A maker of pellet stoves needs a small hollow-shaft gear motor to turn the auger that carries pellets from hopper to fire. The stove's controller meters fuel by switching the motor on for a few seconds at a time, so the speed must not drift with load or mains voltage. It must run either way, because reversing frees most jams. If a jam holds, power may stay on until the stove shuts down. The stove stands in a living room, so gear noise is noticed. Nobody lubricates the unit, and it works in warm air and pellet dust.

The auger's tempered steel end is 8 mm round with one flat, 7 mm across the flat, and projects 40 mm behind the bracket. It must be held lengthwise. The bracket has a 24 mm hole for it and six M5 clearance holes in two rows 64 mm apart. From the auger's axis the holes lie 29 mm above, 29 mm below and 79 mm below. The stove's wires end in insulated receptacles for 6.3 x 0.8 mm tabs (IEC 61210), three live and one earth.

The maker builds small geared drives. It and its regular suppliers cover casting, sheet work, plastics, powder metal, machining, gear cutting, forging, winding, heat treatment, plating and printed prototypes.

| Target | Value |
|---|---|
| Yearly volume | 60,000 |
| Speed | 1 rpm within 2% at 50 Hz |
| Working torque | 18 Nm, either way |
| Supply | 230 V ±10%, 50 or 60 Hz |
| Input, running at 230 V | 20 W at most |
| Room behind bracket | 130 x 85 mm, 95 mm deep |
| Mass | 1.1 kg at most |
| Surrounding air | up to 50 °C |
| Held jam | 10 minutes powered, no damage |
| Safety | IEC 60335-1, earthed |

# The design

**What one slow turn demands**

I size for 20 Nm, a little over the 18 Nm asked. At 1 rpm that is only 2.1 W, so torque and speed accuracy set the design, not power. The hardest case is a jam. With no clutch, the gears see whatever the motor can give.

A shaded-pole motor is the simple choice, but it slips with load and voltage and turns one way only. That fails the 2% and the reversing. A synchronous motor locks to the mains. With 12 poles it runs at 500 rpm on 50 Hz, so I need 500:1. Two coils, one fed directly and one through a capacitor, give the direction. Feeding the other end of the capacitor reverses it.

**Where the motor can stand**

The auger's end fills the first 40 mm behind the bracket. A motor in line with it would start there, and mine is 54 mm long from its mounting face. That makes 94 of the 95 mm, with no room for planetary stages. So the motor stands beside the shaft, on the back of a flat spur gearbox. The bracket's holes already ask for a long case, and the motor fits over its lower part.

A worm would save wheels. But a worm at about 40% behind spur gears at 80% needs 6.5 W from the rotor. At the roughly 23% efficiency I expect of this motor, that is 28 W from the mains. Spur gears throughout, at an estimated 65%, need 3.2 W and about 14 W.

**Five meshes between the bracket screws**

Four equal meshes of 4.7:1 would need about 52 teeth on the last wheel. At module 1.5 its tips reach 40 mm from the axis. The nearest bracket screws stand at 43.2 mm, and with 4.5 mm of metal round them only 38.7 mm is free. I take five meshes: 12:38, 12:40, 12:43, 13:54 and 11:35. Their product is 499.9, and the last wheel is 54.6 mm across.

Modules grow from 0.6 to 1.5 as the force grows. At the last mesh it is 20,000/26.25 = 762 N. On a 9 mm face with a form factor of 0.4, the root stress is 762/(9 x 1.5 x 0.4) = 141 MPa. The mesh before it carries 291 N on 5.8 mm at module 0.8, or 157 MPa, and is the worst in the train. Both call for hardened steel. Pinions are shifted by +0.3 module and wheels by -0.3, which thickens the small pinions' roots and keeps standard centres.

The three compound gears and the output wheel are pressed and sintered nickel steel, hardened. At this volume a die forms wheel and pinion as one piece, with no cutter run-out between them. The compound gears are oil-filled and turn on fixed dowel pins held at both ends. The two smallest pinions are hobbed from 16MnCr5.

The first wheel turns fastest and meets the motor's pulsation, so it is moulded acetal for quiet running. It is pressed onto stub teeth on its steel pinion, which carry the torque without a key.

**A hollow shaft with a thin wall**

The shaft runs in 12 mm bushes and has an 8.1 mm bore with one flat, so its wall is 1.9 mm. A keyway would cut most of that away. An involute spline that stands outside the journal leaves the wall whole. Torsion is 20,000 x 5.98/1,579 = 76 MPa. The bore's flat works harder. The auger bears on half its width, with an edge pressure of about 240 MPa over some 35 mm. The shaft is therefore case-hardened 16MnCr5: turned, broached, hobbed and ground. The end with the M4 thread stays soft. The set screw sits 5.5 mm behind the case's rear pads, where a key reaches it from the side.

At 1 rpm no oil film builds up, so the bushes are porous bronze that holds its own oil. The rear one carries 550 N over 12 x 6 mm, or 7.6 MPa.

**The case**

Two die-cast aluminium trays meet at a flat seam. Zinc would cast as well, but floors and rim alone are about 49 cm³, and zinc would add some 190 g. That takes the unit to 1.18 kg, over the limit. Floors are 2 mm, with 2° of draft outside and 3° inside. Each half has its bearing seats cut in one set-up, because gear centres depend on them. Two dowels align the halves. They stand 6 mm out of the seam and enter the cover before any gear pin does. Six M4 screws close the case. The M5 threads run 13 mm through the cover, and its bosses stand level with the shaft's end.

**A motor of bent sheet**

Each coil sits between two yokes stamped from 2 mm DC01, with six claws each. The flux is 230/(4.44 x 50 x 5,500) = 0.19 mWb. Six claw roots of 10 x 2 mm carry it at 1.57 T, so thinner sheet would saturate. One yoke stamping serves all four places. The inner two are keyed by a notch and the outer two by a hole, which sets the phases half a pole, 15°, apart. The air gap is 0.35 mm at the claws' centre lines.

The rotor is a 30 mm ferrite ring, too brittle to press on. A glass-filled nylon hub is moulded between it and a knurled steel shaft.

A drawn steel can closes the magnetic path and holds the rear rotor bush in a closed dome. Its rim is rolled over a 3 mm front plate whose ears seat in the can's notches, so the rolling force passes through steel only. A wave washer keeps the stack tight as the nylon creeps. The front bush passes through the plate and centres the motor in the housing.

**Live parts**

A flame-retardant nylon block holds three tinned brass tabs in wells for insulated receptacles, with a 0.39 µF, 500 V capacitor beside them. A moulded base shuts it, and the motor leads are tied to the base's tongue. A moulded hood covers the coil pins. The earth tab is screwed to the housing. Screws, shims, pins, grommet, washers and capacitor are bought.

**Order of assembly**

The coils are wound, and the motor is stacked on its front plate. Leads, hood and rotor follow, then the can; its rim is rolled and the motor pinion pressed on. Bushes go into both case halves, and pins and dowels into the housing. The motor is screwed on from inside the housing, so this comes before the gears. Shims, output shaft and gears go in from the front and are greased. The cover closes the case. Then come set screw, base, block, earth tab and label.

**Check against the brief**

- Volume, 60,000: met by tooled processes throughout.
- Speed: met, 500/499.9 = 1.00 rpm at 50 Hz.
- Torque: to be tested. 20 Nm needs 40/0.65 = 62 Nmm at the rotor. I estimate a pull-out of 90 Nmm hot at 198 V and 50 Hz, and 83 at 60 Hz.
- Supply: missed at 60 Hz by estimate, and to be tested. At 50 Hz it should start against 20 Nm from 198 V, but at 60 Hz only from about 220 V, short of the 207 V asked. Before release the motor must be made longer, with 12 mm and 0.11 kg to spare, unless the buyer accepts starting from 220 V at 60 Hz. How much longer has still to be worked out, together with the turns, the capacitor and the yokes' thickness, because the claw roots have little room for more flux. A longer motor also pushes harder in a jam, so the jam tests must be run on that one.
- Either direction: to be tested. Almost unloaded on high mains, it may rarely start the wrong way. If it does, the capacitor must be matched afresh to the coils at 253 V before release, which may cost starting torque on low mains, so starting from 207 V must then be tested again.
- Input: about 14 W at 50 Hz and 17 W at 60 Hz by estimate, to be measured.
- Room: met, 117 x 73 x 83 mm.
- Mass: met, 0.99 kg.
- Warm air: an estimated 65 K rise gives 115 °C in the winding, within class F. To be tested.
- Held jam: to be tested. At 253 V and 60 Hz a lasting stall could raise the winding 130 K, to 180 °C, above class F's 155 °C. Ten minutes must be proved. So must a lasting stall, in which IEC 60335-1 allows an impedance-protected class F winding 190 °C; if either fails, the coils need a self-resetting thermal cut-out before release. The model still has the shorter motor and the 0.39 µF capacitor, and has no thermal cut-out.
- Auger fit: met in size, as the bore is 8.1 mm and 7.1 mm across its flat, for an end of 8 and 7 mm. The set screw presses on the flat 34 mm behind the bracket, within the end's 40 mm, but its hold lengthwise isn't shown. The buyer must state the auger's thrust, and the screw's grip must be worked out against it before release.
- Bracket and tabs: met. The M5 threads stand in two rows 64 mm apart, 29 mm above the axis and 29 and 79 mm below it. The three live tabs and the earth tab are 6.3 x 0.8 mm.
- IEC 60335-1 and noise: to be tested.

Leaving out a clutch saves parts and room, but in a jam on high mains the rotor may give 128 Nmm. With gears as good as 70%, that puts about 45 Nm on auger and gears. That is about 350 MPa at the worst tooth root and 540 MPa at the edge of the auger's flat, so the jam test must cover both. The case has no seals and relies on its close seam and bushes to keep grease in. Whether they also keep pellet dust out, and whether the first filling of grease and oil lasts, isn't shown. Both need a long run in warm, dusty air; if dust gets in or grease out, the case must have seals before release.

design.py (build123d, millimetres) builds the pieces and their assembly, and ends with product, the parts list, where each made piece names the folder of its shop programs. Its other words: bodies: what moves as one, the first standing still; joins: how the copies of a body hold; joints: a tree, each at 0 in the pose drawn; after: joints that move first; flexible: thin and springy; couples: gears, screws, belts and cables; order: each copy with the way it comes from, and how far; show: about six seconds of the product at work; stands: false if it is held, hung or bolted down; mounted: what a wall, door or bench holds; along: threaded on before the wire is fixed; part_of: the larger machine; in_place: wound, tied or threaded where it sits; yearly: how many are made in a year; spec: the ratings, loads, sizes and flows of such a product; harnesses: wires and cables with their ends, holds and runs, cut to length; fills: oil, gas, sand, potting or vacuum in a vessel, not drawn. Part 1 of 2:

FILE: design.py
"""Hollow-shaft gear motor for a pellet stove's auger: 230 V, 1 rpm, 20 Nm."""
from functools import cache
from math import acos, atan2, cos, degrees, dist, hypot, pi, prod, radians, sin, tan

from build123d import *


def polar(r, angle, centre=(0, 0)):
    return centre[0] + r * cos(radians(angle)), centre[1] + r * sin(radians(angle))


def bearing(a, b):
    return degrees(atan2(b[1] - a[1], b[0] - a[0]))


def both_sides(half):
    return half + [(-x, y) for x, y in reversed(half)]


# Case. X runs across, Y up from the output axis, Z back from the cover's face.
SIDE, TOP, MIDDLE, BOTTOM = 32, 29, -29, -79
CORNER_R = 4.5
SEAM, BACK, PADS = 9.5, 22, 25
WALL, RIM_W, ROOM_R, LOBE_D = 2, 2.2, 2, 9
DRAFT, DRAFT_IN, EDGE_R, ROOT_R = 2, 3, 0.5, 0.8
FLOOR = BACK - WALL
MOUNT_THREAD, MOUNT_D, MOUNT_H = 5, 7.8, 3.5  # M5 to ISO 261, for the stove's bracket
CORNERS = [(x, y) for x in (-SIDE, SIDE) for y in (TOP, BOTTOM)]
WAIST = [(-SIDE, MIDDLE), (SIDE, MIDDLE)]
MOUNTS = CORNERS + WAIST
COLLAR_D, COLLAR_H = 22, 2.5
PANEL_W, PANEL_TOP, PANEL_BOTTOM, PANEL_R, PANEL_H = 47, -19.5, -71.5, 5, 1
SCREW_X, SCREW_Y = 21.5, -19.5
POSTS = [(-SCREW_X, TOP), (SCREW_X, TOP)]
SCREWS = POSTS + [(-SCREW_X, BOTTOM), (SCREW_X, BOTTOM), (-SIDE, SCREW_Y), (SIDE, SCREW_Y)]
POCKET_D, POCKET_DEPTH = 10, 4.5
SCREW_D, SCREW_HEAD = 4, (7, 2.6)
SCREW_HOLE, SCREW_L, SCREW_TAPPED = 4.5, 14, 8.7
WASHER = (4.3, 8, 0.5)
LOCK_WASHER, SMALL_LOCK_WASHER = (4.1, 7, 1), (3.1, 5.5, 0.7)  # split rings, drawn flat and closed
DOWELS, DOWEL_D, DOWEL_L, DOWEL_SEAT = [(-SIDE, 12), (SIDE, -60)], 3, 12, 7  # they enter the cover before the gear pins do
EARTH, EARTH_SCREW_L, EARTH_HEAD, EARTH_TAPPED = (30.5, 19), 8, (8, 3.1), 8
PAD_D, POST_PAD_D, REAR_COLLAR_D, REGISTER_PAD_D, REGISTER_D = 8, 6.5, 23, 13, 9.08
RIB_W, RIB_H, RIB_FROM, RIB_ANGLES = 2, 3, 12.5, (0, 90, 180)
THROUGH_D = 5.5  # M5 clearance to ISO 273
DRILL_POINT, TAP_DRILL, TAP_ROOM = 0.3, 3.3, 1.2
PRESS, SLIP = 0.02, 0.03  # reamers under and over a dowel pin's size

# Gear train, 500:1. Each mesh: module, pinion's teeth, wheel's teeth
MESHES = [(0.6, 12, 38), (0.6, 12, 40), (0.7, 12, 43), (0.8, 13, 54), (1.5, 11, 35)]
PRESSURE_ANGLE, SHIFT = 20, 0.3
BACKLASH, MOULDED_BACKLASH = 0.06, 0.14  # of each gear, in modules
CENTRES = [m * (p + w) / 2 for m, p, w in MESHES]
RATIO = prod(w / p for m, p, w in MESHES)
CAN_D = 60
OUTPUT_AT, MOTOR_AT = (0, 0), (0, BOTTOM - CORNER_R + CAN_D / 2)
PIN_4 = polar(CENTRES[4], -82.5)
PIN_3 = polar(CENTRES[3], -137.5, PIN_4)
PIN_2 = polar(CENTRES[2], -55, PIN_3)
REACH = dist(MOTOR_AT, PIN_2)
SWING = degrees(acos((CENTRES[0] ** 2 + REACH ** 2 - CENTRES[1] ** 2) / (2 * CENTRES[0] * REACH)))
PIN_1 = polar(CENTRES[0], bearing(MOTOR_AT, PIN_2) + SWING, MOTOR_AT)
AXES = [MOTOR_AT, PIN_1, PIN_2, PIN_3, PIN_4, OUTPUT_AT]
# Each compound gear: pin's diameter, Z of its front and rear faces, wheel's width
GEARS = {1: (3, 6, 19.3, 5), 2: (3, 6.3, 13.8, 3), 3: (4, 3.8, 13.7, 3.4), 4: (6, 3.8, 19.3, 5.8)}
PIN_L, PIN_FRONT, PIN_PLAY, STUB_R = 24, 0.6, 0.05, 3.9
SHIM, FLOAT = 0.2, 0.15  # DIN 988 shim rings, and the play at each
GAP, SHIM_OUTSIDE = SHIM + FLOAT, {3: 6, 4: 8, 6: 12, 12: 18}
WEB, WEB_R, STUB_TIGHT, KEEPER_D = 2, (5.6, 8.8), 0.08, 8  # first wheel, and the shim that keeps it on
PINION_FRONT, PINION_W, PINION_BORE, PINION_TIGHT = 14.4, 5.6, 3, 0.012

# Output
BORE_D, BORE_FLAT, BORE_LEAD = 8.1, 7.1, 2  # takes an 8 mm auger end of tempered steel with one flat
SHAFT_D, SHAFT_FRONT = 12, -3.5
SHAFT_REAR, SET_SCREW_Z, SET_SCREW_L = 35, 30.5, 4  # an M4 set screw bears on the auger's flat
RUN, TIGHT, CHAMFER = 0.05, 0.03, 0.3
FLANGE, BUSH_D, BUSH_FLANGE_D, BUSH_L = 1.5, 18, 21.5, WALL + COLLAR_H
SPLINE_MODULE, SPLINE_TEETH, SPLINE_PLAY = 0.8, 18, 0.12
SPLINE_FRONT, SPLINE_REAR = WALL + FLANGE + GAP, FLOOR - FLANGE - GAP
WHEEL_W, WHEEL_HUB_D, WHEEL_REAR = 9, 20, GEARS[4][2]

# Motor. Z runs back from the front plate's face, and the stator's X points at the leads
CAN_T, CAN_R, CAN_DEPTH, RIM_D = 1, 3, 42.8, 55
CAN_BORE = CAN_D - 2 * CAN_T
STATOR_D, PLATE_T = CAN_BORE - 0.1, 3
EARS, PLAY = {0: 25, 90: 8, 180: 8, 270: 8}, 0.1  # angle and width of the plate's ears, which seat in notches of the can
MOTOR_SCREW_D, MOTOR_SCREW_HOLE, MOTOR_SCREW_L, SMALL_HEAD, KEY_R = 3, 3.4, 10, (5.6, 2.4), 22
PLATE_HOLES = [polar(KEY_R, a) for a in (30, 150, 270)]
MOTOR_SCREWS = [(x + MOTOR_AT[0], y + MOTOR_AT[1]) for x, y in PLATE_HOLES]
SPACER_D, SPACER_BORE, SPACER_T, SPACER_EDGE, SCREW_ROOM = CAN_BORE - 0.5, 32, 2.1, 1.5, 4.5
WAVE, WAVES, WAVE_SEAT, WAVE_BITE = (42, 51, 0.5), 3, 0.7, 0.2  # the spring washer behind the stator, 3 mm high when free
YOKE_T, CLAWS, CLAW_H, CLAW_ROOT, CLAW_TIP, CLAW_BEND, CLAW_R, CLAW_RELIEF = 2, 6, 12.5, 10, 3.2, 1, 1, 1.2
POLE = 180 / CLAWS
KEY_D, PEG_D, PEG_R = 3.1, 2.9, 24
NOTCH_ANGLE, KEY_ANGLES = POLE / 4, [2.75 * POLE + a for a in (0, 180)]
BOBBIN_L, BOBBIN_D, BOBBIN_BORE, BOBBIN_WALL, COIL_D = 13.5, 57.7, 36.4, 1, 53.6
BOBBIN_MOUTH = 0.7  # the bore's chamfer, which clears the claws' bends
NOSE_W, NOSE_FOOT, NOSE_END, GROOVE_W, GROOVE_FLOOR = 16, 24.5, 31.5, 1, 6
COIL_PIN_D, COIL_PIN_L, COIL_PIN_SEAT, TAIL_D, WRAP_L = 0.8, 8, 4, 0.3, 1.2
COIL_PINS = [(y, BOBBIN_L / 2 + 0.1) for y in (-1, 5)]  # the winding's start and finish, in the bobbin's Y and Z
VOLTS, COIL_AMPS = 230, 0.04  # class F, impedance protected: it takes up to 20 W stalled at 253 V; the fuse is the stove's
PHASE_L = BOBBIN_L + 2 * YOKE_T
STATOR_FRONT = PLATE_T + SPACER_T
PHASES = [STATOR_FRONT, STATOR_FRONT + PHASE_L]
STATOR_REAR = STATOR_FRONT + 2 * PHASE_L
WAVE_FRONT = STATOR_REAR + SPACER_T - WAVE_SEAT
MAGNET_D, MAGNET_BORE, MAGNET_FLATS, MAGNET_L, AIR_GAP = 30, 22, 20.5, 28, 0.35
CLAW_FACE = MAGNET_D / 2 + AIR_GAP
CLAW_FOOT = CLAW_FACE + YOKE_T + CLAW_BEND
ROTOR_MIDDLE = PHASES[1]
ROTOR_D, KNURL_D, KNURL_L = 4, 4.2, 26
ROTOR_BUSH_D, ROTOR_BUSH_FLANGE_D, ROTOR_BUSH_L = 9, 14, 7
ROTOR_FRONT, ROTOR_REAR = PINION_FRONT - PADS, CAN_DEPTH + ROTOR_BUSH_L
DOME_DEPTH, DOME_MOUTH, DOME_R = 10.5, 1.5, 3  # the closed seat of the rear bush, drawn in the can's bottom
ROTOR_FLOAT = 0.4  # behind the hub; the magnet centres itself
HUB_FRONT, HUB_REAR = PLATE_T + FLANGE + GAP, CAN_DEPTH - FLANGE - SHIM - ROTOR_FLOAT
HUB_D, HUB_WALL, HUB_LIP_D, HUB_LIP = 8, 2, 26, 1.5
LEAD_ANGLE, SLOT_END, HOOD_WALL, HOOD_TOP = 65, 30, 1.2, 41  # the can's slot, and the hood over the coil pins
SLOT_W = NOSE_W + 2 * (HOOD_WALL + 3 * PLAY)
WING_FOOT, WING_SPAN, WING_L = 25.8, 23.5, 11
LEAD_HOLE, LEAD_Z, GROMMET_BORE, GROMMET_D, GROMMET_LIP = 6, 9.5, 2.5, 9, 1
COILS = [z + PHASE_L / 2 for z in PHASES]
LABEL_FRONT, LABEL_W, LABEL_FROM, LABEL_ARC, LABEL_T, LABEL_R = 8.5, 24, 100, 125, 0.15, 1.5

# Terminal block, in the case's X and Y. Z runs back from its base, which lies on the pads
BLOCK_W, BLOCK_TOP, BLOCK_STEP, BLOCK_BOTTOM, STEP_W, BLOCK_H = 43, 25.5, 12.5, 7, 35, 22
BLOCK_WALL, MOULD_DRAFT, POST_D, POST_H = 1.5, 0.6, 8.8, 13
POST_FLOOR, POST_BORE, BLOCK_SCREW_L = 2, 6.2, 8
ARCH_R, SOCKET_W, SOCKET_TOP = 8.2, 37.6, 28.2  # the arch clears the set screw
WELL_W, WELL_T, WELL_WALL, WELL_UNDER, WELL_FLOOR = 10.8, 6.4, 1.2, 7.5, 10  # for fully insulated receptacles
ENTRY_X, ENTRY_W, TIE_Y, TIE_W, TONGUE_W, TONGUE_HEAD = 14.2, 3.4, 3.5, 3.5, 3, (6, 2)  # the leads are tied to the base's tongue
CAPACITOR, LEG_PITCH, LEG_D, LEG_Z = (26.5, 8.5, 17), 22.5, 0.8, 1.8
CAPACITOR_ROOM = CAPACITOR[1] + 0.8
CAPACITOR_Y = ARCH_R + BLOCK_WALL + CAPACITOR_ROOM / 2
WELLS = [(k * (WELL_W + WELL_WALL), CAPACITOR_Y + CAPACITOR_ROOM / 2 + WELL_WALL + WELL_T / 2) for k in (-1, 0, 1)]
TABS = [(x, y + 0.6) for x, y in WELLS]  # off centre, to leave room for a receptacle's rolls
TAB_W, TAB_T, TAB_L, TAB_LEAD, DETENT_D, DETENT_AT = 6.3, 0.8, 8, 1, 1.7, 4.5  # 6.3 x 0.8 tab to IEC 61210
SHOULDER_W, SHOULDER_H, TAIL_W, TAIL_END, BARB, BARB_L, EYE_Z = 8, 1.5, 5, 1, 1, 1.5, 4.6
FORK_W, BLADE_ROOT = LEG_D + PLAY, WELL_FLOOR + SHOULDER_H
LUG_D, LUG_REACH, LUG_R = 8, 4.5, 1

UP = (Align.CENTER, Align.CENTER, Align.MIN)


def ring(bore, d, high):
    with BuildPart() as part:
        Cylinder(d / 2, high, align=UP)
        Hole(bore / 2)
    return part.part


def cone(d, start, end, draft):
    """d across at start, narrowing toward end."""
    with BuildPart() as part:
        with BuildSketch(Plane.XY.offset(start)):
            Circle(d / 2)
        extrude(amount=end - start, taper=draft)
    return part.part


def boss(d, foot, top, root=ROOT_R, edge=0):
    """A drafted boss, d across at its top, with a blend at its foot. A top that is faced has no round edge."""
    way, r = (1 if top > foot else -1), d / 2 + abs(top - foot) * tan(radians(DRAFT))
    with BuildPart() as part:
        with BuildSketch(Plane.XZ) as section:
            skirt = [(r + 1.2 * root, foot), (r + 1.2 * root, foot - way / 2)] if root else []
            with BuildLine():
                Polyline((0, top), (d / 2, top), (r, foot), *skirt, (0, foot - way / 2), close=True)
            make_face()
            if edge:
                fillet(section.vertices().sort_by_distance((d / 2, top))[0], edge)
            if root:
                fillet(section.vertices().sort_by_distance((r, foot))[0], min(root, abs(top - foot) * 0.6))
        revolve(axis=Axis.Z)
    return part.part


def tray(face, boss_top, boss_edge, lobes):
    """What both halves share: the drafted shell from the seam to a face, with the six mounting bosses."""
    way = 1 if face > SEAM else -1
    with BuildPart() as part:
        with BuildSketch(Plane.XY.offset(SEAM)):
            with Locations((0, (TOP + BOTTOM) / 2)):
                outline = RectangleRounded(2 * (SIDE + CORNER_R), TOP - BOTTOM + 2 * CORNER_R, CORNER_R)
        extrude(amount=face - SEAM, taper=DRAFT)
        with Locations(CORNERS):  # these run on from the shell's corners
            add(boss(2 * (CORNER_R - abs(boss_top - SEAM) * tan(radians(DRAFT))), face, boss_top, root=0, edge=boss_edge))
        with Locations(WAIST):
            add(boss(MOUNT_D, face, boss_top, root=0, edge=boss_edge))
        with BuildSketch(Plane.XY.offset(SEAM)):
            with Locations((0, (TOP + BOTTOM) / 2)):
                Rectangle(outline.width - 2 * (RIM_W + ROOM_R), outline.rectangle_height - 2 * (RIM_W + ROOM_R))
            for places, d in lobes:
                with Locations(places):
                    Circle(d / 2 + ROOM_R, mode=Mode.SUBTRACT)
            offset(amount=ROOM_R)
        room = extrude(amount=face - way * WALL - SEAM, taper=DRAFT_IN, mode=Mode.PRIVATE)
        with BuildPart(mode=Mode.SUBTRACT) as hollow:
            add(room)
            fillet(hollow.edges().group_by(Axis.Z)[-1 if way > 0 else 0], ROOT_R)
    return part.part


def panel(inset):
    """The round-ended panel that covers the pins' seats."""
    r = PANEL_W / 2 - inset
    with BuildSketch() as sketch:
        with BuildLine():
            arc = CenterArc((0, PANEL_TOP - PANEL_W / 2), r, 0, 180)
            FilletPolyline(arc @ 1, (-r, PANEL_BOTTOM + inset), (r, PANEL_BOTTOM + inset), arc @ 0, radius=PANEL_R - inset)
        make_face()
    return sketch.sketch


def screw_pocket():
    """Open toward +X, through the rim."""
    with BuildPart() as pocket:
        with BuildSketch(Plane.XY.offset(POCKET_DEPTH)):
            with Locations((CORNER_R, 0)):
                SlotCenterToCenter(2 * CORNER_R, POCKET_D)
        extrude(amount=-POCKET_DEPTH, taper=-DRAFT_IN)
        fillet(pocket.edges().group_by(Axis.Z)[-1], EDGE_R)
    return pocket.part


@cache
def cover_casting(stock=0):
    with BuildPart() as cover:
        add(tray(0, -MOUNT_H, EDGE_R, [(MOUNTS + DOWELS, LOBE_D), (SCREWS, POCKET_D + 2 * WALL)]))
        add(boss(COLLAR_D, 0, -COLLAR_H, edge=EDGE_R))
        extrude(panel(0), amount=PANEL_H, dir=(0, 0, -1), taper=20)
        extrude(Pos(Z=WALL) * panel(WALL), amount=PANEL_H, dir=(0, 0, -1), taper=20, mode=Mode.SUBTRACT)
        for angle in RIB_ANGLES:
            with BuildSketch(Plane.YZ.rotated((0, 0, angle)).offset(RIB_FROM)) as rib:
                Polygon(both_sides([(RIB_W, WALL / 2), (RIB_W, WALL), (RIB_W / 2 + 0.2, WALL), (RIB_W / 2, WALL + RIB_H)]), align=None)
                fillet(rib.vertices().filter_by(lambda corner: abs(corner.X) < RIB_W - 0.1), EDGE_R)
            extrude(amount=(TOP if angle == 90 else SIDE) + CORNER_R - WALL / 2 - RIB_FROM)
        for x, y in SCREWS:
            outward = (0 if x > 0 else 180) if abs(x) == SIDE else (90 if y > 0 else 270)
            add(Pos(x, y) * Rot(Z=outward) * screw_pocket(), mode=Mode.SUBTRACT)
        for n, (d, front, rear, wide) in GEARS.items():
            with Locations(AXES[n]):
                add(boss(2 * d, WALL - PANEL_H, front - GAP + stock))
    return cover.part


def make_cover():
    with BuildPart() as cover:
        add(cover_casting())
        Hole(BUSH_D / 2)
        with Locations(MOUNTS):
            Hole(MOUNT_THREAD / 2)
        with Locations(SCREWS):
            Hole(SCREW_HOLE / 2)
        with Locations(Plane.XY.offset(SEAM)), Locations(DOWELS):
            Hole((DOWEL_D + SLIP) / 2, DOWEL_SEAT)
        for n, (d, front, rear, wide) in GEARS.items():
            with Locations(AXES[n]):
                Cylinder((d + SLIP) / 2, front, align=UP, mode=Mode.SUBTRACT)
    return cover.part


@cache
def housing_casting(stock=0):
    with BuildPart() as housing:
        add(tray(BACK, PADS + stock, 0, [(MOUNTS + DOWELS + SCREWS + [EARTH], LOBE_D)]))
        for places, d in ([OUTPUT_AT], REAR_COLLAR_D), ([MOTOR_AT], REGISTER_PAD_D), (MOTOR_SCREWS + [EARTH], PAD_D):
            with Locations(places):
                add(boss(d, BACK, PADS + stock))
        with Locations(POSTS):
            add(boss(POST_PAD_D, BACK, PADS + stock, root=EDGE_R))
        for n, (d, front, rear, wide) in GEARS.items():
            with Locations(AXES[n]):
                add(boss(2 * d, FLOOR, rear + GAP - stock))
                add(boss(d + 3, BACK, PADS + stock))
    return housing.part


def make_housing():
    with BuildPart() as housing:
        add(housing_casting())
        for places, d in ([OUTPUT_AT], BUSH_D), ([MOTOR_AT], REGISTER_D), (MOUNTS, THROUGH_D), (MOTOR_SCREWS, MOTOR_SCREW_HOLE), (POSTS, MOTOR_SCREW_D):
            with Locations(places):
                Hole(d / 2)
        for n, (d, front, rear, wide) in GEARS.items():
            with Locations(AXES[n]):
                Hole((d - PRESS) / 2)
        with Locations(Plane.XY.offset(SEAM)):
            with Locations(DOWELS):
                Cylinder((DOWEL_D - PRESS) / 2, DOWEL_SEAT, align=UP, mode=Mode.SUBTRACT)
            with Locations(SCREWS):
                Cylinder(SCREW_D / 2, SCREW_TAPPED, align=UP, mode=Mode.SUBTRACT)
                Cylinder(TAP_DRILL / 2, SCREW_TAPPED + TAP_ROOM, align=UP, mode=Mode.SUBTRACT)
        with Locations((*EARTH, PADS)):
            Hole(SCREW_D / 2, EARTH_TAPPED)
            Hole(TAP_DRILL / 2, EARTH_TAPPED + TAP_ROOM)
    return housing.part


def involute(module, teeth, shift=0, thin=0, tip=None, root=None):
    """A spur gear's outline with a tooth on +X; thin is taken off each tooth's thickness."""
    alpha, pitch = radians(PRESSURE_ANGLE), module * teeth / 2
    base, tip, root = pitch * cos(alpha), tip or pitch + module * (1 + shift), root or pitch - module * (1.25 - shift)

    def flank(r, side):
        a = acos(min(1, base / r))
        return polar(r, side * degrees((pi / 2 + 2 * shift * tan(alpha) - thin / module) / teeth + tan(alpha) - alpha - tan(a) + a))

    foot = root
    for _ in range(8):  # the root is one full radius, tangent to both flanks at their feet
        gap = pi / teeth - atan2(*flank(foot, 1)[::-1])
        lean = gap + acos(min(1, base / foot))
        foot = (root + foot * sin(gap) * (1 - sin(lean)) / cos(lean)) / cos(gap)
    start = max(base, foot)
    radii = [start + (tip - start) * (k / 4) ** 1.5 for k in range(5)]
    with BuildLine() as tooth:
        for side in (-1, 1):
            Spline([flank(r, side) for r in radii])
            if start > foot:
                Line(flank(foot, side), flank(start, side))
        ThreePointArc(flank(tip, -1), (tip, 0), flank(tip, 1))
        ThreePointArc(flank(foot, 1), polar(root, 180 / teeth), polar(foot, 360 / teeth + bearing((0, 0), flank(foot, -1))))
    return Face(Wire([edge.rotate(Axis.Z, 360 * k / teeth) for k in range(teeth) for edge in tooth.edges()]))


def pinion_outline(mesh, tip=None, tight=0):
    module, teeth, _ = MESHES[mesh]
    return involute(module, teeth, SHIFT, BACKLASH * module + tight, tip)


def wheel_outline(mesh, backlash=BACKLASH):
    module, _, teeth = MESHES[mesh]
    return involute(module, teeth, -SHIFT, backlash * module)


def make_motor_pinion():
    with BuildPart() as pinion:
        extrude(pinion_outline(0), amount=PINION_W, dir=(0, 0, 1))
        Hole(PINION_BORE / 2)
    return pinion.part


def make_first_pinion():
    """Its teeth run on as stubs, which carry the first wheel."""
    d, front, rear, wide = GEARS[1]
    with BuildPart() as pinion:
        extrude(pinion_outline(1), amount=rear - front, dir=(0, 0, 1))
        with Locations((0, 0, rear - front - wide)):
            add(ring(2 * STUB_R, 4 * STUB_R, wide), mode=Mode.SUBTRACT)
        Hole((d + PIN_PLAY) / 2)
    return pinion.part


def make_first_wheel():
    wide = GEARS[1][3]
    with BuildPart() as wheel:
        extrude(wheel_outline(0, MOULDED_BACKLASH), amount=wide, dir=(0, 0, 1))
        extrude(pinion_outline(1, STUB_R - STUB_TIGHT / 2, STUB_TIGHT), amount=wide, dir=(0, 0, 1), mode=Mode.SUBTRACT)
        with BuildSketch(Plane.XZ) as recesses:
            for z, turn in (0, 0), (wide, 180):
                with Locations((sum(WEB_R) / 2, z)):
                    Trapezoid(WEB_R[1] - WEB_R[0], (wide - WEB) / 2, 75, rotation=turn, align=(Align.CENTER, Align.MIN))
            fillet(recesses.vertices().filter_by_position(Axis.Y, 0.1, wide - 0.1), EDGE_R)
        revolve(axis=Axis.Z, mode=Mode.SUBTRACT)
    return wheel.part


def compound_gear(n, stock):
    d, front, rear, wide = GEARS[n]
    with BuildPart() as gear:
        extrude(wheel_outline(n - 1), amount=wide, dir=(0, 0, 1))
        extrude(pinion_outline(n), amount=rear - front, dir=(0, 0, 1))
        Hole((d + PIN_PLAY) / 2 - stock)
    return gear.part


def make_second_gear(stock=0):
    return compound_gear(2, stock)


def make_third_gear(stock=0):
    return compound_gear(3, stock)


def make_fourth_gear(stock=0):
    return compound_gear(4, stock)


def spline_bore():
    pitch = SPLINE_MODULE * SPLINE_TEETH / 2
    return involute(SPLINE_MODULE, SPLINE_TEETH, tip=pitch + SPLINE_MODULE + SPLINE_PLAY, root=pitch - SPLINE_MODULE)


def make_output_wheel():
    """Z runs forward from its rear face, which is recessed over the bush's flange."""
    with BuildPart() as wheel:
        extrude(wheel_outline(4), amount=WHEEL_W, dir=(0, 0, 1))
        Cylinder(WHEEL_HUB_D / 2, WHEEL_REAR - SPLINE_FRONT, align=UP)
        fillet(wheel.edges().filter_by_position(Axis.Z, WHEEL_W, WHEEL_W).sort_by(SortBy.LENGTH)[-1], EDGE_R)
        add(cone(BUSH_FLANGE_D + 1.5, 0, WHEEL_REAR - SPLINE_REAR, 10), mode=Mode.SUBTRACT)
        extrude(spline_bore(), amount=WHEEL_REAR - SPLINE_FRONT, dir=(0, 0, 1), mode=Mode.SUBTRACT)
    return wheel.part


def make_hollow_shaft():
    with BuildPart() as shaft:
        with Locations((0, 0, SHAFT_FRONT)):
            Cylinder((SHAFT_D - RUN) / 2, SHAFT_REAR - SHAFT_FRONT, align=UP)
        chamfer(shaft.edges().filter_by(GeomType.CIRCLE), CHAMFER)
        spline = involute(SPLINE_MODULE, SPLINE_TEETH, 0, SPLINE_PLAY)
        extrude(Pos(Z=SPLINE_FRONT) * spline, amount=SPLINE_REAR - SPLINE_FRONT, dir=(0, 0, 1))
        with BuildSketch(Plane.XY.offset(SHAFT_FRONT)):
            Circle(BORE_D / 2)
            with Locations((BORE_FLAT - BORE_D / 2, 0)):
                Rectangle(BORE_D, BORE_D, align=(Align.MIN, Align.CENTER), mode=Mode.SUBTRACT)
        extrude(amount=SHAFT_REAR - SHAFT_FRONT, mode=Mode.SUBTRACT)
        with BuildSketch(Plane.XZ):
            step = SHAFT_FRONT + BORE_LEAD
            Polygon((0, SHAFT_FRONT), (BORE_D / 2, SHAFT_FRONT), (BORE_D / 2, step), (0, step + DRILL_POINT * BORE_D), align=None)
        revolve(axis=Axis.Z, mode=Mode.SUBTRACT)
        with BuildSketch(Plane.YZ):
            with Locations((0, SET_SCREW_Z)):
                Circle(SCREW_D / 2)
        extrude(amount=SHAFT_D, mode=Mode.SUBTRACT)
    return shaft.part


def flanged_bush(bore, d, flange_d, length, stock):
    """The flange's outer face lies on Z = 0. It is pressed in on a mandrel, which keeps the bore to size."""
    with BuildPart() as bush:
        Cylinder((d + TIGHT) / 2 + stock, FLANGE + length, align=UP)
        chamfer(bush.edges().sort_by(Axis.Z)[-1], CHAMFER)
        with Locations((0, 0, -stock)):
            Cylinder(flange_d / 2, FLANGE + stock, align=UP)
        Hole(bore / 2 - stock)
    return bush.part


def make_output_bush(stock=0):
    return flanged_bush(SHAFT_D, BUSH_D, BUSH_FLANGE_D, BUSH_L, stock)


def make_rotor_bush(stock=0):
    return flanged_bush(ROTOR_D, ROTOR_BUSH_D, ROTOR_BUSH_FLANGE_D, ROTOR_BUSH_L, stock)


def can_inside(rim, seat):
    """The room in the drawn cup, from its rim to the dome, which is seat across."""
    with BuildPart() as room:
        with BuildSketch(Plane.XZ) as section:
            corners = [(CAN_BORE / 2, CAN_DEPTH), (seat / 2, CAN_DEPTH), (seat / 2, CAN_DEPTH + DOME_DEPTH)]
            Polygon((0, rim), (CAN_BORE / 2, rim), *corners, (0, CAN_DEPTH + DOME_DEPTH), align=None)
            for corner, r in zip(corners, (CAN_R - CAN_T, DOME_MOUTH, DOME_R)):
                fillet(section.vertices().sort_by_distance(corner)[0], r)
        revolve(axis=Axis.Z)
    return room.part


def can_outside(rim, seat):
    room = can_inside(rim, seat)
    with BuildPart() as body:
        add(room)
        add(offset(room, amount=CAN_T, openings=room.faces().sort_by(Axis.Z)[0], mode=Mode.PRIVATE))
    return body.part


# Each opening runs out at the can's rim: its angle, width and floor
CAN_SLOTS = [(0, SLOT_W, SLOT_END), *[(angle, wide + 2 * PLAY, PLATE_T) for angle, wide in EARS.items()]]


def cup(rim, rolled=False):
    """The can as drawn and slotted, with its rim at that Z."""
    with BuildPart() as can:
        add(can_outside(rim, ROTOR_BUSH_D))
        add(can_inside(rim, ROTOR_BUSH_D), mode=Mode.SUBTRACT)
        if rolled:
            with Locations((0, 0, rim)):
                add(ring(RIM_D, CAN_D, CAN_T))
            fillet(can.edges().group_by(Axis.Z)[0].sort_by(SortBy.RADIUS)[-1], CAN_T)
        for angle, wide, floor in CAN_SLOTS:
            with Locations(Pos(Z=floor) * Rot(Z=angle)):
                Box(CAN_D, wide, CAN_D, align=(Align.MIN, Align.CENTER, Align.MAX), mode=Mode.SUBTRACT)
    return can.part


def make_can():
    """Its rim is rolled over the front plate, and clamps the plate's ears on the notches' floors, steel on steel."""
    return cup(-CAN_T, rolled=True)


def make_front_plate():
    with BuildPart() as plate:
        with BuildSketch():
            Circle(STATOR_D / 2)
            for angle, wide in EARS.items():
                Rectangle(CAN_D, wide, rotation=LEAD_ANGLE + angle, align=(Align.MIN, Align.CENTER))
            Circle(CAN_D / 2, mode=Mode.INTERSECT)
        extrude(amount=PLATE_T)
        Hole(ROTOR_BUSH_D / 2)
        with Locations(PLATE_HOLES):
            Hole(MOTOR_SCREW_D / 2)
    return plate.part


def make_spacer():
    """The motor's screws enter its holes, the wave washer lies in its recess, and the chamfer clears the can's corner."""
    with BuildPart() as spacer:
        add(ring(SPACER_BORE, SPACER_D, SPACER_T))
        chamfer(spacer.edges().group_by(Axis.Z)[-1].sort_by(SortBy.RADIUS)[-1], SPACER_EDGE)
        with Locations((0, 0, SPACER_T)):
            Hole(WAVE[1] / 2 + 0.4, WAVE_SEAT)
        with Locations([(x, -y) for x, y in PLATE_HOLES]):
            Hole(SCREW_ROOM / 2)
    return spacer.part


def make_yoke():
    """An inner yoke is keyed by its notch, an outer one by a hole, so that the two phases stand half a pole apart."""
    # The claws are flat, not coined to the rotor's radius
    high = YOKE_T + CLAW_BEND
    with BuildPart() as claw:
        with BuildSketch(Plane.YZ.offset(CLAW_FOOT)):
            Rectangle(CLAW_ROOT, YOKE_T, align=(Align.CENTER, Align.MIN))
        revolve(axis=Axis((CLAW_FOOT, 0, high), (0, 1, 0)), revolution_arc=90)
        with BuildSketch(Plane.YZ.offset(CLAW_FACE)) as blade:
            Polygon((CLAW_ROOT / 2, high), (CLAW_TIP / 2, CLAW_H), (-CLAW_TIP / 2, CLAW_H), (-CLAW_ROOT / 2, high), align=None)
            fillet(blade.vertices().group_by(Axis.Y)[-1], CLAW_R)
        extrude(amount=YOKE_T)
    with BuildPart() as yoke:
        with BuildSketch():
            Circle(STATOR_D / 2)
            notch = [(CLAW_FOOT + CLAW_RELIEF, -CLAW_ROOT / 2), (CLAW_FOOT, -CLAW_ROOT / 2), (CLAW_FOOT, CLAW_ROOT / 2), (CLAW_FOOT + CLAW_RELIEF, CLAW_ROOT / 2)]
            Polygon([Vector(p).rotate(Axis.Z, 2 * POLE * k) for k in range(CLAWS) for p in notch], align=None, mode=Mode.SUBTRACT)
            with Locations([polar(PEG_R, a) for a in KEY_ANGLES]):
                Circle(KEY_D / 2, mode=Mode.SUBTRACT)
            with Locations(Rot(Z=NOTCH_ANGLE) * Pos(NOSE_FOOT - PLAY, 0)):
                Rectangle(NOSE_W, NOSE_W + 2 * PLAY, align=(Align.MIN, Align.CENTER), mode=Mode.SUBTRACT)
        extrude(amount=YOKE_T)
        with PolarLocations(0, CLAWS):
            add(claw.part)
    return yoke.part


def make_coil():
    """The room between the bobbin's cheeks that the winding fills, and its two skeined ends, wrapped round the pins."""
    # Its wrap of insulating tape isn't drawn
    barrel, side = BOBBIN_BORE / 2 + BOBBIN_WALL, BOBBIN_L / 2 - BOBBIN_WALL - 0.2
    with BuildPart() as coil:
        add(Pos(Z=-side) * ring(2 * barrel, COIL_D, 2 * side))
        for (y, z), start, level in zip(COIL_PINS, (barrel + 1, NOSE_FOOT), (GROOVE_FLOOR - 0.2, side + 0.05)):
            wrap = NOSE_END + WRAP_L / 2 + PLAY
            with BuildLine():
                FilletPolyline((start, y, side - 1), (start, y, level), (wrap, y, level), (wrap, y, z - COIL_PIN_D / 2 - PLAY), radius=TAIL_D)
            with BuildSketch(Plane((start, y, side - 1))):
                Circle(TAIL_D / 2)
            sweep()
            add(Pos(NOSE_END + PLAY, y, z) * Rot(Y=90) * ring(COIL_PIN_D, COIL_PIN_D + 2 * TAIL_D, WRAP_L))
    return coil.part


def coil_pins():
    return [Pos(NOSE_END - COIL_PIN_SEAT, *at) * Rot(Y=90) * Cylinder(COIL_PIN_D / 2, COIL_PIN_L, align=UP, mode=Mode.PRIVATE) for at in COIL_PINS]


def make_bobbin():
    """The nose on one cheek is moulded round the coil pins and keys an inner yoke; the peg on the other keys an outer yoke. The start lead lies in a groove."""
    r, z = BOBBIN_BORE / 2, BOBBIN_L / 2
    rim, proud, mouth = z - BOBBIN_WALL + 0.1, z + YOKE_T - PLAY, r + (z - BOBBIN_MOUTH) * tan(radians(MOULD_DRAFT))
    with BuildPart() as bobbin:
        with BuildSketch(Plane.XZ):
            half = [(r, 0), (mouth, z - BOBBIN_MOUTH), (mouth + BOBBIN_MOUTH, z), (BOBBIN_D / 2, z), (BOBBIN_D / 2, rim), (r + BOBBIN_WALL, z - BOBBIN_WALL - 0.2), (r + BOBBIN_WALL, 0)]
            Polygon(half[::-1], align=None)
            mirror(about=Plane.XZ)
        revolve(axis=Axis.Z)
        with BuildSketch(Plane.XZ):
            Polygon((NOSE_FOOT, rim), (NOSE_END, rim + PLAY), (NOSE_END, proud), (NOSE_FOOT, proud), align=None)
        extrude(amount=NOSE_W / 2, both=True)
        with Locations((r + BOBBIN_WALL, COIL_PINS[0][0])):
            Box(NOSE_END, GROOVE_W, GROOVE_FLOOR, align=(Align.MIN, Align.CENTER, Align.MIN), mode=Mode.SUBTRACT)
        add(coil_pins(), mode=Mode.SUBTRACT)
        with Locations((-PEG_R, 0)):
            add(cone(PEG_D, -z, -proud, MOULD_DRAFT))
    return bobbin.part


def hood_body(inset):
    with BuildPart() as body:
        with BuildSketch(Plane.XY.offset(WING_FOOT)):
            with Locations((0, (PLATE_T + SLOT_END) / 2)):
                Rectangle(SLOT_W - 2 * (PLAY + inset), SLOT_END - PLATE_T - 2 * (PLAY + inset))
        extrude(amount=HOOD_TOP - inset - WING_FOOT, taper=MOULD_DRAFT)
        fillet(body.edges().group_by(Axis.Z)[-1], HOOD_WALL + EDGE_R - inset)
    return body.part


def make_lead_hood():
    """It fills the can's slot, and two wings lie under the slot's edges. Y runs along the motor's axis, Z out from it."""
    along = Rot(X=90)
    with BuildPart() as hood:
        add(hood_body(0))
        with BuildPart(mode=Mode.SUBTRACT):
            with Locations(along):
                Cylinder(CAN_BORE / 2 + PLAY, 2 * CAN_DEPTH)
            with Locations((0, COILS[0])):
                Box(CAN_D, WING_L, CAN_D, mode=Mode.SUBTRACT)
        with BuildPart():
            with Locations((0, COILS[0], WING_FOOT)):
                Box(WING_SPAN, WING_L, CAN_D, align=UP)
            with Locations(along):
                Cylinder(CAN_BORE / 2 - PLAY, 2 * CAN_DEPTH, mode=Mode.INTERSECT)
        add(hood_body(HOOD_WALL), mode=Mode.SUBTRACT)
        with Locations((0, LEAD_Z, HOOD_TOP)):
            Hole(LEAD_HOLE / 2)
    return hood.part


def magnet_bore():
    with BuildSketch() as bore:
        Circle(MAGNET_BORE / 2)
        Rectangle(MAGNET_BORE + 1, MAGNET_FLATS, mode=Mode.INTERSECT)
    return bore.sketch


def make_magnet(stock=0):
    """Pole-oriented ferrite, with twelve poles of 0.17 T round its rim."""
    with BuildPart() as magnet:
        Cylinder(MAGNET_D / 2 + stock, MAGNET_L)
        extrude(magnet_bore(), amount=MAGNET_L, both=True, mode=Mode.SUBTRACT)
    return magnet.part


def make_rotor_shaft():
    """Z = 0 lies in the middle of the knurl."""
    front, rear, step = ROTOR_FRONT - ROTOR_MIDDLE, ROTOR_REAR - ROTOR_MIDDLE, ROTOR_FRONT - ROTOR_MIDDLE + PINION_W
    with BuildPart() as shaft:
        for d, start, end in (PINION_BORE + PINION_TIGHT, front, step), (ROTOR_D - RUN, step, rear), (KNURL_D, -KNURL_L / 2, KNURL_L / 2):
            with Locations((0, 0, start)):
                Cylinder(d / 2, end - start, align=UP)
        ends = shaft.edges().filter_by(GeomType.CIRCLE).sort_by(Axis.Z)
        chamfer([ends[0], ends[-1]], CHAMFER)
    return shaft.part


def make_rotor_hub():
    """Moulded between the shaft and the magnet, which its two lips trap."""
    end = MAGNET_L / 2 + HUB_LIP
    with BuildPart() as hub:
        extrude(magnet_bore(), amount=MAGNET_L / 2)
        add(cone(HUB_LIP_D, MAGNET_L / 2, end, 1))
        add(cone(MAGNET_BORE - 2 * HUB_WALL, end, HUB_WALL / 2, 1), mode=Mode.SUBTRACT)
        add(cone(HUB_D, 0, ROTOR_MIDDLE - HUB_FRONT, 1))
        fillet(hub.edges().filter_by_position(Axis.Z, HUB_WALL / 2, HUB_WALL / 2), ROOT_R)
        mirror(about=Plane.XY)
        extrude(hub.faces().sort_by(Axis.Z)[-1], amount=HUB_FRONT + HUB_REAR - 2 * ROTOR_MIDDLE, taper=1)
        add(make_rotor_shaft(), mode=Mode.SUBTRACT)
    return hub.part


def make_label():
    with BuildPart() as label:
        with BuildSketch(Plane.XZ):
            with Locations((CAN_D / 2, 0)):
                Rectangle(LABEL_T, LABEL_W, align=Align.MIN)
        revolve(axis=Axis.Z, revolution_arc=LABEL_ARC)
        fillet(label.edges().filter_by(lambda edge: edge.length < 2 * LABEL_T), LABEL_R)
    return label.part


def block_body(inset, high):
    half = [(STEP_W / 2, BLOCK_BOTTOM + inset), (STEP_W / 2, BLOCK_STEP + inset), (BLOCK_W / 2, BLOCK_STEP + inset), (BLOCK_W / 2, BLOCK_TOP - inset),
            (SOCKET_W / 2, BLOCK_TOP - inset), (SOCKET_W / 2, SOCKET_TOP - inset)]
    with BuildPart() as body:
        with BuildSketch() as outline:
            Polygon(both_sides([(x - inset, y) for x, y in half]), align=None)
            fillet(outline.vertices(), EDGE_R)
        extrude(amount=high, taper=MOULD_DRAFT)
        add(cone(2 * (ARCH_R + inset), 0, high, -MOULD_DRAFT), mode=Mode.SUBTRACT)
    return body.part


def block_room():
    """Open toward the base: room for the joints, the capacitor's pocket and the leads' entry."""
    with BuildPart() as room:
        add(block_body(BLOCK_WALL, BLOCK_H - BLOCK_WALL))
        with BuildSketch(Plane.XY.offset(BLOCK_H)):
            with Locations((0, CAPACITOR_Y + CAPACITOR_ROOM / 2 - 0.15)):
                Rectangle(2 * BLOCK_W, BLOCK_TOP, align=(Align.CENTER, Align.MIN))
        extrude(amount=WELL_UNDER - BLOCK_H, taper=MOULD_DRAFT, mode=Mode.SUBTRACT)
        with BuildSketch(Plane.XZ.offset(1 - BLOCK_BOTTOM)):
            with Locations((ENTRY_X, 0)):
                SlotOverall(2 * ENTRY_W, ENTRY_W, rotation=90)
            split(bisect_by=Plane.ZX)
        extrude(amount=-2 * BLOCK_WALL)
    return room.part


def make_terminal_block():
    """The tabs stand between the posts, so that the screws take a receptacle's push and pull."""
    with BuildPart() as block:
        add(block_body(0, BLOCK_H))
        with Locations(POSTS):
            add(cone(POST_D, 0, POST_H, MOULD_DRAFT))
        with Locations(both_sides([(SOCKET_W / 2, BLOCK_TOP)])):  # ties each post into the body's corner
            Cylinder(BLOCK_WALL / 2, POST_H, align=UP)
        add(block_room(), mode=Mode.SUBTRACT)
        with Locations(POSTS):
            add(cone(POST_BORE, POST_H, POST_FLOOR, MOULD_DRAFT), mode=Mode.SUBTRACT)
            Hole(MOTOR_SCREW_HOLE / 2)
        with BuildSketch(Plane.XY.offset(BLOCK_H)):
            with Locations(WELLS):
                RectangleRounded(WELL_W, WELL_T, EDGE_R)
        extrude(amount=WELL_FLOOR - BLOCK_H, taper=MOULD_DRAFT, mode=Mode.SUBTRACT)
        with BuildSketch():
            with Locations(TABS):
                Rectangle(TAIL_W, TAB_T)
        extrude(amount=BLOCK_H, mode=Mode.SUBTRACT)
    return block.part


def make_block_base():
    """It shuts the block and rests on the post pads and the rear collar. The leads are tied to its tongue; its ledge keeps the earth tab from turning."""
    with BuildPart() as base:
        add(block_body(0, BLOCK_WALL))
        with BuildSketch():
            with Locations(POSTS):
                Circle(POST_D / 2)
            with Locations((ENTRY_X, TIE_Y - TIE_W / 2)):
                Rectangle(TONGUE_W, BLOCK_STEP, align=(Align.CENTER, Align.MIN))
                RectangleRounded(*TONGUE_HEAD, EDGE_R, align=(Align.CENTER, Align.MAX))
            with Locations((EARTH[0] - LUG_D / 2 - 2 * PLAY, EARTH[1])):
                RectangleRounded(LUG_D, LUG_D, EDGE_R, align=(Align.MAX, Align.CENTER))
        extrude(amount=BLOCK_WALL)
        with Locations(POSTS):
            Hole(MOTOR_SCREW_HOLE / 2)
    return base.part


def blade(root):
    """Half the outline of a quick-connect blade that begins at that Y."""
    return [(TAB_W / 2, root), (TAB_W / 2, root + TAB_L - TAB_LEAD), (TAB_W / 2 - TAB_LEAD, root + TAB_L)]


TAB_OUTLINE = both_sides([
    (FORK_W / 2, LEG_Z + LEG_D / 2), (FORK_W / 2, TAIL_END), (TAIL_W / 2, TAIL_END),  # the fork takes a capacitor's leg
    (TAIL_W / 2, WELL_FLOOR), (SHOULDER_W / 2, WELL_FLOOR), (SHOULDER_W / 2, BLADE_ROOT), *blade(BLADE_ROOT)])
TAB_HOLES = [(0, EYE_Z), (0, BLADE_ROOT + TAB_L - DETENT_AT)]


def make_tab(staked=True):
    """Its shoulder sits on the well's floor, and two barbs are staked out under it."""
    with BuildPart() as tab:
        with BuildSketch():
            Polygon(TAB_OUTLINE, align=None)
            if staked:
                Polygon(both_sides([(TAIL_W / 2, WELL_UNDER - BARB_L), (TAIL_W / 2 + BARB, WELL_UNDER)]), align=None)
            with Locations(TAB_HOLES):
                Circle(DETENT_D / 2, mode=Mode.SUBTRACT)
        extrude(amount=TAB_T)
    return tab.part


def make_earth_tab():
    high = 2 * TAB_T
    with BuildPart() as tab:
        with BuildSketch():
            RectangleRounded(LUG_D, LUG_D, LUG_R)
            Rectangle(LUG_REACH, LUG_D, align=(Align.MIN, Align.CENTER))
            Circle(WASHER[0] / 2, mode=Mode.SUBTRACT)
        extrude(amount=TAB_T)
        revolve(tab.faces().sort_by(Axis.X)[-1], Axis((LUG_REACH, 0, high), (0, -1, 0)), 90)
        with BuildSketch(Plane.YZ.offset(LUG_REACH + TAB_T)):
            root = high + SHOULDER_H
            Polygon(both_sides([(LUG_D / 2, high), (LUG_D / 2, root), *blade(root)]), align=None)
            with Locations((0, root + TAB_L - DETENT_AT)):
                Circle(DETENT_D / 2, mode=Mode.SUBTRACT)
        extrude(amount=TAB_T)
    return tab.part


# Bought parts
def make_capacitor():
    under = BLOCK_H - BLOCK_WALL - CAPACITOR[2]
    with BuildPart() as capacitor:
        with Locations((0, CAPACITOR_Y, under)):
            Box(*CAPACITOR, align=UP)
        for way, (x, y) in zip((-1, 1), TABS[::2]):
            leg = (way * LEG_PITCH / 2, CAPACITOR_Y)
            with BuildLine():
                FilletPolyline((*leg, under + 1), (*leg, LEG_Z), (x, y - 3, LEG_Z), (x, y + TAB_T, LEG_Z), radius=LEG_D)
            with BuildSketch(Plane((*leg, under + 1))):
                Circle(LEG_D / 2)
            sweep()
    return capacitor.part


def make_grommet():
    with BuildPart() as grommet:
        add(ring(GROMMET_BORE, LEAD_HOLE, HOOD_WALL))
        with Locations((0, 0, -GROMMET_LIP), (0, 0, HOOD_WALL)):
            add(ring(GROMMET_BORE, GROMMET_D, GROMMET_LIP))
    return grommet.part


def make_wave_washer():
    bore, d, thick = WAVE
    rise = CAN_DEPTH - WAVE_FRONT + WAVE_BITE - thick
    with BuildPart() as wave:
        for k in range(9):
            with BuildSketch(Plane.XZ.rotated((0, 0, 45 * k / WAVES))):
                with Locations((bore / 2, rise * sin(pi * k / 8) ** 2)):
                    Rectangle((d - bore) / 2, thick, align=Align.MIN)
        loft()
    with BuildPart() as washer:
        with PolarLocations(0, WAVES):
            add(wave.part)
    return washer.part


def make_set_screw():
    with BuildPart() as screw:
        with Locations((0, 0, -SET_SCREW_L)):
            Cylinder(SCREW_D / 2, SET_SCREW_L, align=UP)
        chamfer(screw.edges().sort_by(Axis.Z)[0], EDGE_R)
        with BuildSketch():
            RegularPolygon(SCREW_D / 4, 6, major_radius=False)
        extrude(amount=-1.5, mode=Mode.SUBTRACT)
    return screw.part


def pan_screw(d, length, head_d, head_h):
    with BuildPart() as screw:
        Cylinder(head_d / 2, head_h, align=UP)
        fillet(screw.edges().sort_by(Axis.Z)[-1], head_h / 2)
        with Locations((0, 0, -length)):
            Cylinder(d / 2, length, align=UP)
        chamfer(screw.edges().sort_by(Axis.Z)[0], 0.4)
        with BuildSketch(Plane.XZ):
            Polygon((-0.55 * d, head_h), (-0.15 * d, head_h / 4), (0.15 * d, head_h / 4), (0.55 * d, head_h), align=None)
        wing = extrude(amount=d / 9, both=True, mode=Mode.SUBTRACT)
        add(wing, rotation=(0, 0, 90), mode=Mode.SUBTRACT)
    return screw.part


def dowel(d, length):
    with BuildPart() as pin:
        Cylinder(d / 2, length, align=UP)
        chamfer(pin.edges().filter_by(GeomType.CIRCLE), CHAMFER)
    return pin.part


# Each shaft's angle, so that every tooth stands in a gap
TURNS = [0]
for k, (module, pinion_teeth, wheel_teeth) in enumerate(MESHES):
    line = bearing(AXES[k], AXES[k + 1])
    TURNS.append((line + 180 + 180 / wheel_teeth - (TURNS[k] - line) * pinion_teeth / wheel_teeth) % (360 / wheel_teeth))

CASE = Location(Plane((0, 0, CORNER_R - BOTTOM), x_dir=(0, 1, 0), z_dir=(1, 0, 0)))
MOTOR = CASE * Pos(*MOTOR_AT, PADS)
STATOR = MOTOR * Rot(Z=LEAD_ANGLE)
HOOD = STATOR * Location(Plane.YZ)
BASE = CASE * Pos(Z=PADS)
BLOCK = BASE * Pos(Z=BLOCK_WALL)
FLIP = Rot(180, 0, 0)
BOBBINS = [STATOR * Pos(Z=COILS[0]), STATOR * Pos(Z=COILS[1]) * FLIP]


def on_axis(n, z):
    return CASE * Pos(*AXES[n], z) * Rot(Z=TURNS[n])


def shims(*gears):
    return [on_axis(n, z) for n in gears for z in (GEARS[n][1] - GAP, GEARS[n][2] + FLOAT)]

if __name__ == "__main__":
    output_bush, rotor_bush, spacer, yoke, bobbin, coil = make_output_bush(), make_rotor_bush(), make_spacer(), make_yoke(), make_bobbin(), make_coil()
    tab, coil_pin, locating_pin, small_pin = make_tab(), Cylinder(COIL_PIN_D / 2, COIL_PIN_L, align=UP), dowel(DOWEL_D, DOWEL_L), dowel(GEARS[1][0], PIN_L)
    shim = {d: ring(d + 0.1, outside, SHIM) for d, outside in SHIM_OUTSIDE.items()}
    washer, lock_washer, small_lock_washer = ring(*WASHER), ring(*LOCK_WASHER), ring(*SMALL_LOCK_WASHER)
    case_screw = pan_screw(SCREW_D, SCREW_L, *SCREW_HEAD)
    motor_screw = pan_screw(MOTOR_SCREW_D, MOTOR_SCREW_L, *SMALL_HEAD)
    block_screw = pan_screw(MOTOR_SCREW_D, BLOCK_SCREW_L, *SMALL_HEAD)
    assembly = Compound(children=[
        CASE * make_housing(),  # Housing-1
        CASE * make_cover(),  # Cover-1
        CASE * Pos(Z=WALL + FLANGE) * FLIP * output_bush,  # Output bush-1
        CASE * Pos(Z=FLOOR - FLANGE) * output_bush,  # Output bush-2
        on_axis(5, 0) * make_hollow_shaft(),  # Hollow shaft-1
        on_axis(5, SET_SCREW_Z) * Rot(Y=90) * Pos(Z=BORE_FLAT - BORE_D / 2 + SET_SCREW_L) * make_set_screw(),  # Set screw-1
        on_axis(5, WHEEL_REAR) * FLIP * make_output_wheel(),  # Output wheel-1
        on_axis(4, GEARS[4][1]) * make_fourth_gear(),  # Fourth gear-1
        on_axis(3, GEARS[3][2]) * FLIP * make_third_gear(),  # Third gear-1
        on_axis(2, GEARS[2][1]) * make_second_gear(),  # Second gear-1
        on_axis(1, GEARS[1][1]) * make_first_pinion(),  # First pinion-1
        on_axis(1, GEARS[1][2] - GEARS[1][3]) * make_first_wheel(),  # First wheel-1
        on_axis(0, PINION_FRONT) * make_motor_pinion(),  # Motor pinion-1
        *[on_axis(n, PIN_FRONT) * small_pin for n in (1, 2)],  # Small pin
        on_axis(3, PIN_FRONT) * dowel(GEARS[3][0], PIN_L),  # Middle pin-1
        on_axis(4, PIN_FRONT) * dowel(GEARS[4][0], PIN_L),  # Large pin-1
        *[place * shim[3] for place in shims(1)[:1] + shims(2)],  # Small shim
        shims(1)[1] * ring(GEARS[1][0] + 0.1, KEEPER_D, SHIM),  # Wheel shim-1
        *[place * shim[4] for place in shims(3) + [MOTOR * Pos(Z=z) for z in (PLATE_T + FLANGE, CAN_DEPTH - FLANGE - SHIM)]],  # Middle shim
        *[place * shim[6] for place in shims(4)],  # Large shim
        *[on_axis(5, z) * shim[12] for z in (SPLINE_FRONT - GAP, SPLINE_REAR + FLOAT)],  # Output shim
        *[CASE * Pos(*at, SEAM - DOWEL_L / 2) * locating_pin for at in DOWELS],  # Dowel
        *[CASE * Pos(*at, POCKET_DEPTH) * FLIP * washer for at in SCREWS],  # Washer
        *[CASE * Pos(*at, POCKET_DEPTH - WASHER[2]) * FLIP * lock_washer for at in SCREWS],  # Lock washer
        *[CASE * Pos(*at, POCKET_DEPTH - WASHER[2] - LOCK_WASHER[2]) * FLIP * case_screw for at in SCREWS],  # Case screw
        *[CASE * Pos(*at, FLOOR) * FLIP * small_lock_washer for at in MOTOR_SCREWS],  # Small lock washer
        *[CASE * Pos(*at, FLOOR - SMALL_LOCK_WASHER[2]) * FLIP * motor_screw for at in MOTOR_SCREWS],  # Motor screw
        MOTOR * make_front_plate(),  # Front plate-1
        STATOR * make_can(),  # Can-1
        MOTOR * Pos(Z=PLATE_T + FLANGE) * FLIP * rotor_bush,  # Rotor bush-1
        MOTOR * Pos(Z=CAN_DEPTH - FLANGE) * rotor_bush,  # Rotor bush-2
        MOTOR * Pos(Z=STATOR_FRONT) * FLIP * spacer,  # Spacer-1
        MOTOR * Pos(Z=STATOR_REAR) * spacer,  # Spacer-2
        MOTOR * Pos(Z=WAVE_FRONT - WAVE_BITE) * make_wave_washer(),  # Wave washer-1
        STATOR * Pos(Z=STATOR_FRONT) * Rot(Z=180 - KEY_ANGLES[0]) * yoke,  # Yoke-1
        STATOR * Pos(Z=PHASES[1]) * FLIP * Rot(Z=-NOTCH_ANGLE) * yoke,  # Yoke-2
        STATOR * Pos(Z=PHASES[1]) * Rot(Z=-NOTCH_ANGLE) * yoke,  # Yoke-3
        STATOR * Pos(Z=STATOR_REAR) * FLIP * Rot(Z=180 - KEY_ANGLES[0]) * yoke,  # Yoke-4
        *[place * bobbin for place in BOBBINS],  # Bobbin
        *[place * coil for place in BOBBINS],  # Coil
        *[place * Pos(NOSE_END - COIL_PIN_SEAT, *at) * Rot(Y=90) * coil_pin for place in BOBBINS for at in COIL_PINS],  # Coil pin
        MOTOR * Pos(Z=ROTOR_MIDDLE) * make_rotor_shaft(),  # Rotor shaft-1
        MOTOR * Pos(Z=ROTOR_MIDDLE) * make_rotor_hub(),  # Rotor hub-1
        MOTOR * Pos(Z=ROTOR_MIDDLE) * make_magnet(),  # Magnet-1
        HOOD * make_lead_hood(),  # Lead hood-1
        HOOD * Pos(0, LEAD_Z, HOOD_TOP - HOOD_WALL) * make_grommet(),  # Grommet-1
        MOTOR * Pos(Z=LABEL_FRONT) * Rot(Z=LABEL_FROM) * make_label(),  # Label-1
        BASE * make_block_base(),  # Block base-1
        BLOCK * make_terminal_block(),  # Terminal block-1
        *[BLOCK * Pos(x, y + TAB_T / 2) * Rot(90, 0, 0) * tab for x, y in TABS],  # Tab
        BLOCK * make_capacitor(),  # Capacitor-1
        *[BLOCK * Pos(*at, POST_FLOOR) * block_screw for at in POSTS],  # Block screw
        BASE * Pos(EARTH) * Rot(Z=-90) * make_earth_tab(),  # Earth tab-1
        BASE * Pos(*EARTH, TAB_T) * lock_washer,  # Lock washer-7
        BASE * Pos(*EARTH, TAB_T + LOCK_WASHER[2]) * pan_screw(SCREW_D, EARTH_SCREW_L, *EARTH_HEAD),  # Earth screw-1
    ])


def made(name, material, finish, **more):
    return {name: {"folder": name.lower().replace(" ", "_"), "material": material, "finish": finish, **more}}


def spot(frame, *point):
    return list((frame * Pos(*point)).position)


def way(frame, *direction):
    return list((Location((0, 0, 0), frame.orientation) * Pos(*direction)).position)


def radial(*names):
    return {"put": list(names), "from": way(STATOR, 1, 0, 0), "travel": 20}


def copies(name, count):
    return [f"{name}-{k + 1}" for k in range(count)]


def front(*names):
    return {"put": list(names), "from": [-1, 0, 0], "travel": 70}


def rear(*names):
    return {"put": list(names), "from": [1, 0, 0], "travel": 70}


SHAFTS = ["rotor", "first", "second", "third", "fourth", "output"]
PINIONS = ["Motor pinion-1", "First pinion-1", "Second gear-1", "Third gear-1", "Fourth gear-1"]
WHEELS = ["First wheel-1", "Second gear-1", "Third gear-1", "Fourth gear-1", "Output wheel-1"]
PINS = ["Small pin-1", "Small pin-2", "Middle pin-1", "Large pin-1"]

product = {
    "name": "Hollow-shaft auger gear motor",
    "yearly": 60000,
    "pieces": {
        **made("Housing", "aluminium A380", "aluminium"),
        **made("Cover", "aluminium A380", "aluminium"),
        **made("Output bush", "sintered bronze", "bronze"),
        **made("Hollow shaft", "case-hardening steel 16MnCr5", "steel"),
        # The four sintered gears are of nickel steel FN-0208
        **made("Output wheel", "sintered steel", "steel"),
        **made("Fourth gear", "sintered steel", "steel"),
        **made("Third gear", "sintered steel", "steel"),
        **made("Second gear", "sintered steel", "steel"),
        **made("First pinion", "case-hardening steel 16MnCr5", "steel"),
        **made("First wheel", "acetal (POM)", "white plastic"),
        **made("Motor pinion", "case-hardening steel 16MnCr5", "steel"),
        **made("Front plate", "galvanised steel DX51D", "zinc steel"),
        **made("Can", "steel DC01", "zinc steel", set=True),
        **made("Rotor bush", "sintered bronze", "bronze"),
        **made("Spacer", "PA6-GF30 V0", "black plastic"),
        **made("Yoke", "steel DC01", "zinc steel"),
        **made("Bobbin", "PA6-GF30 V0", "white plastic"),
        **made("Coil", "copper winding", "copper"),
        **made("Rotor shaft", "case-hardening steel 16MnCr5", "steel"),
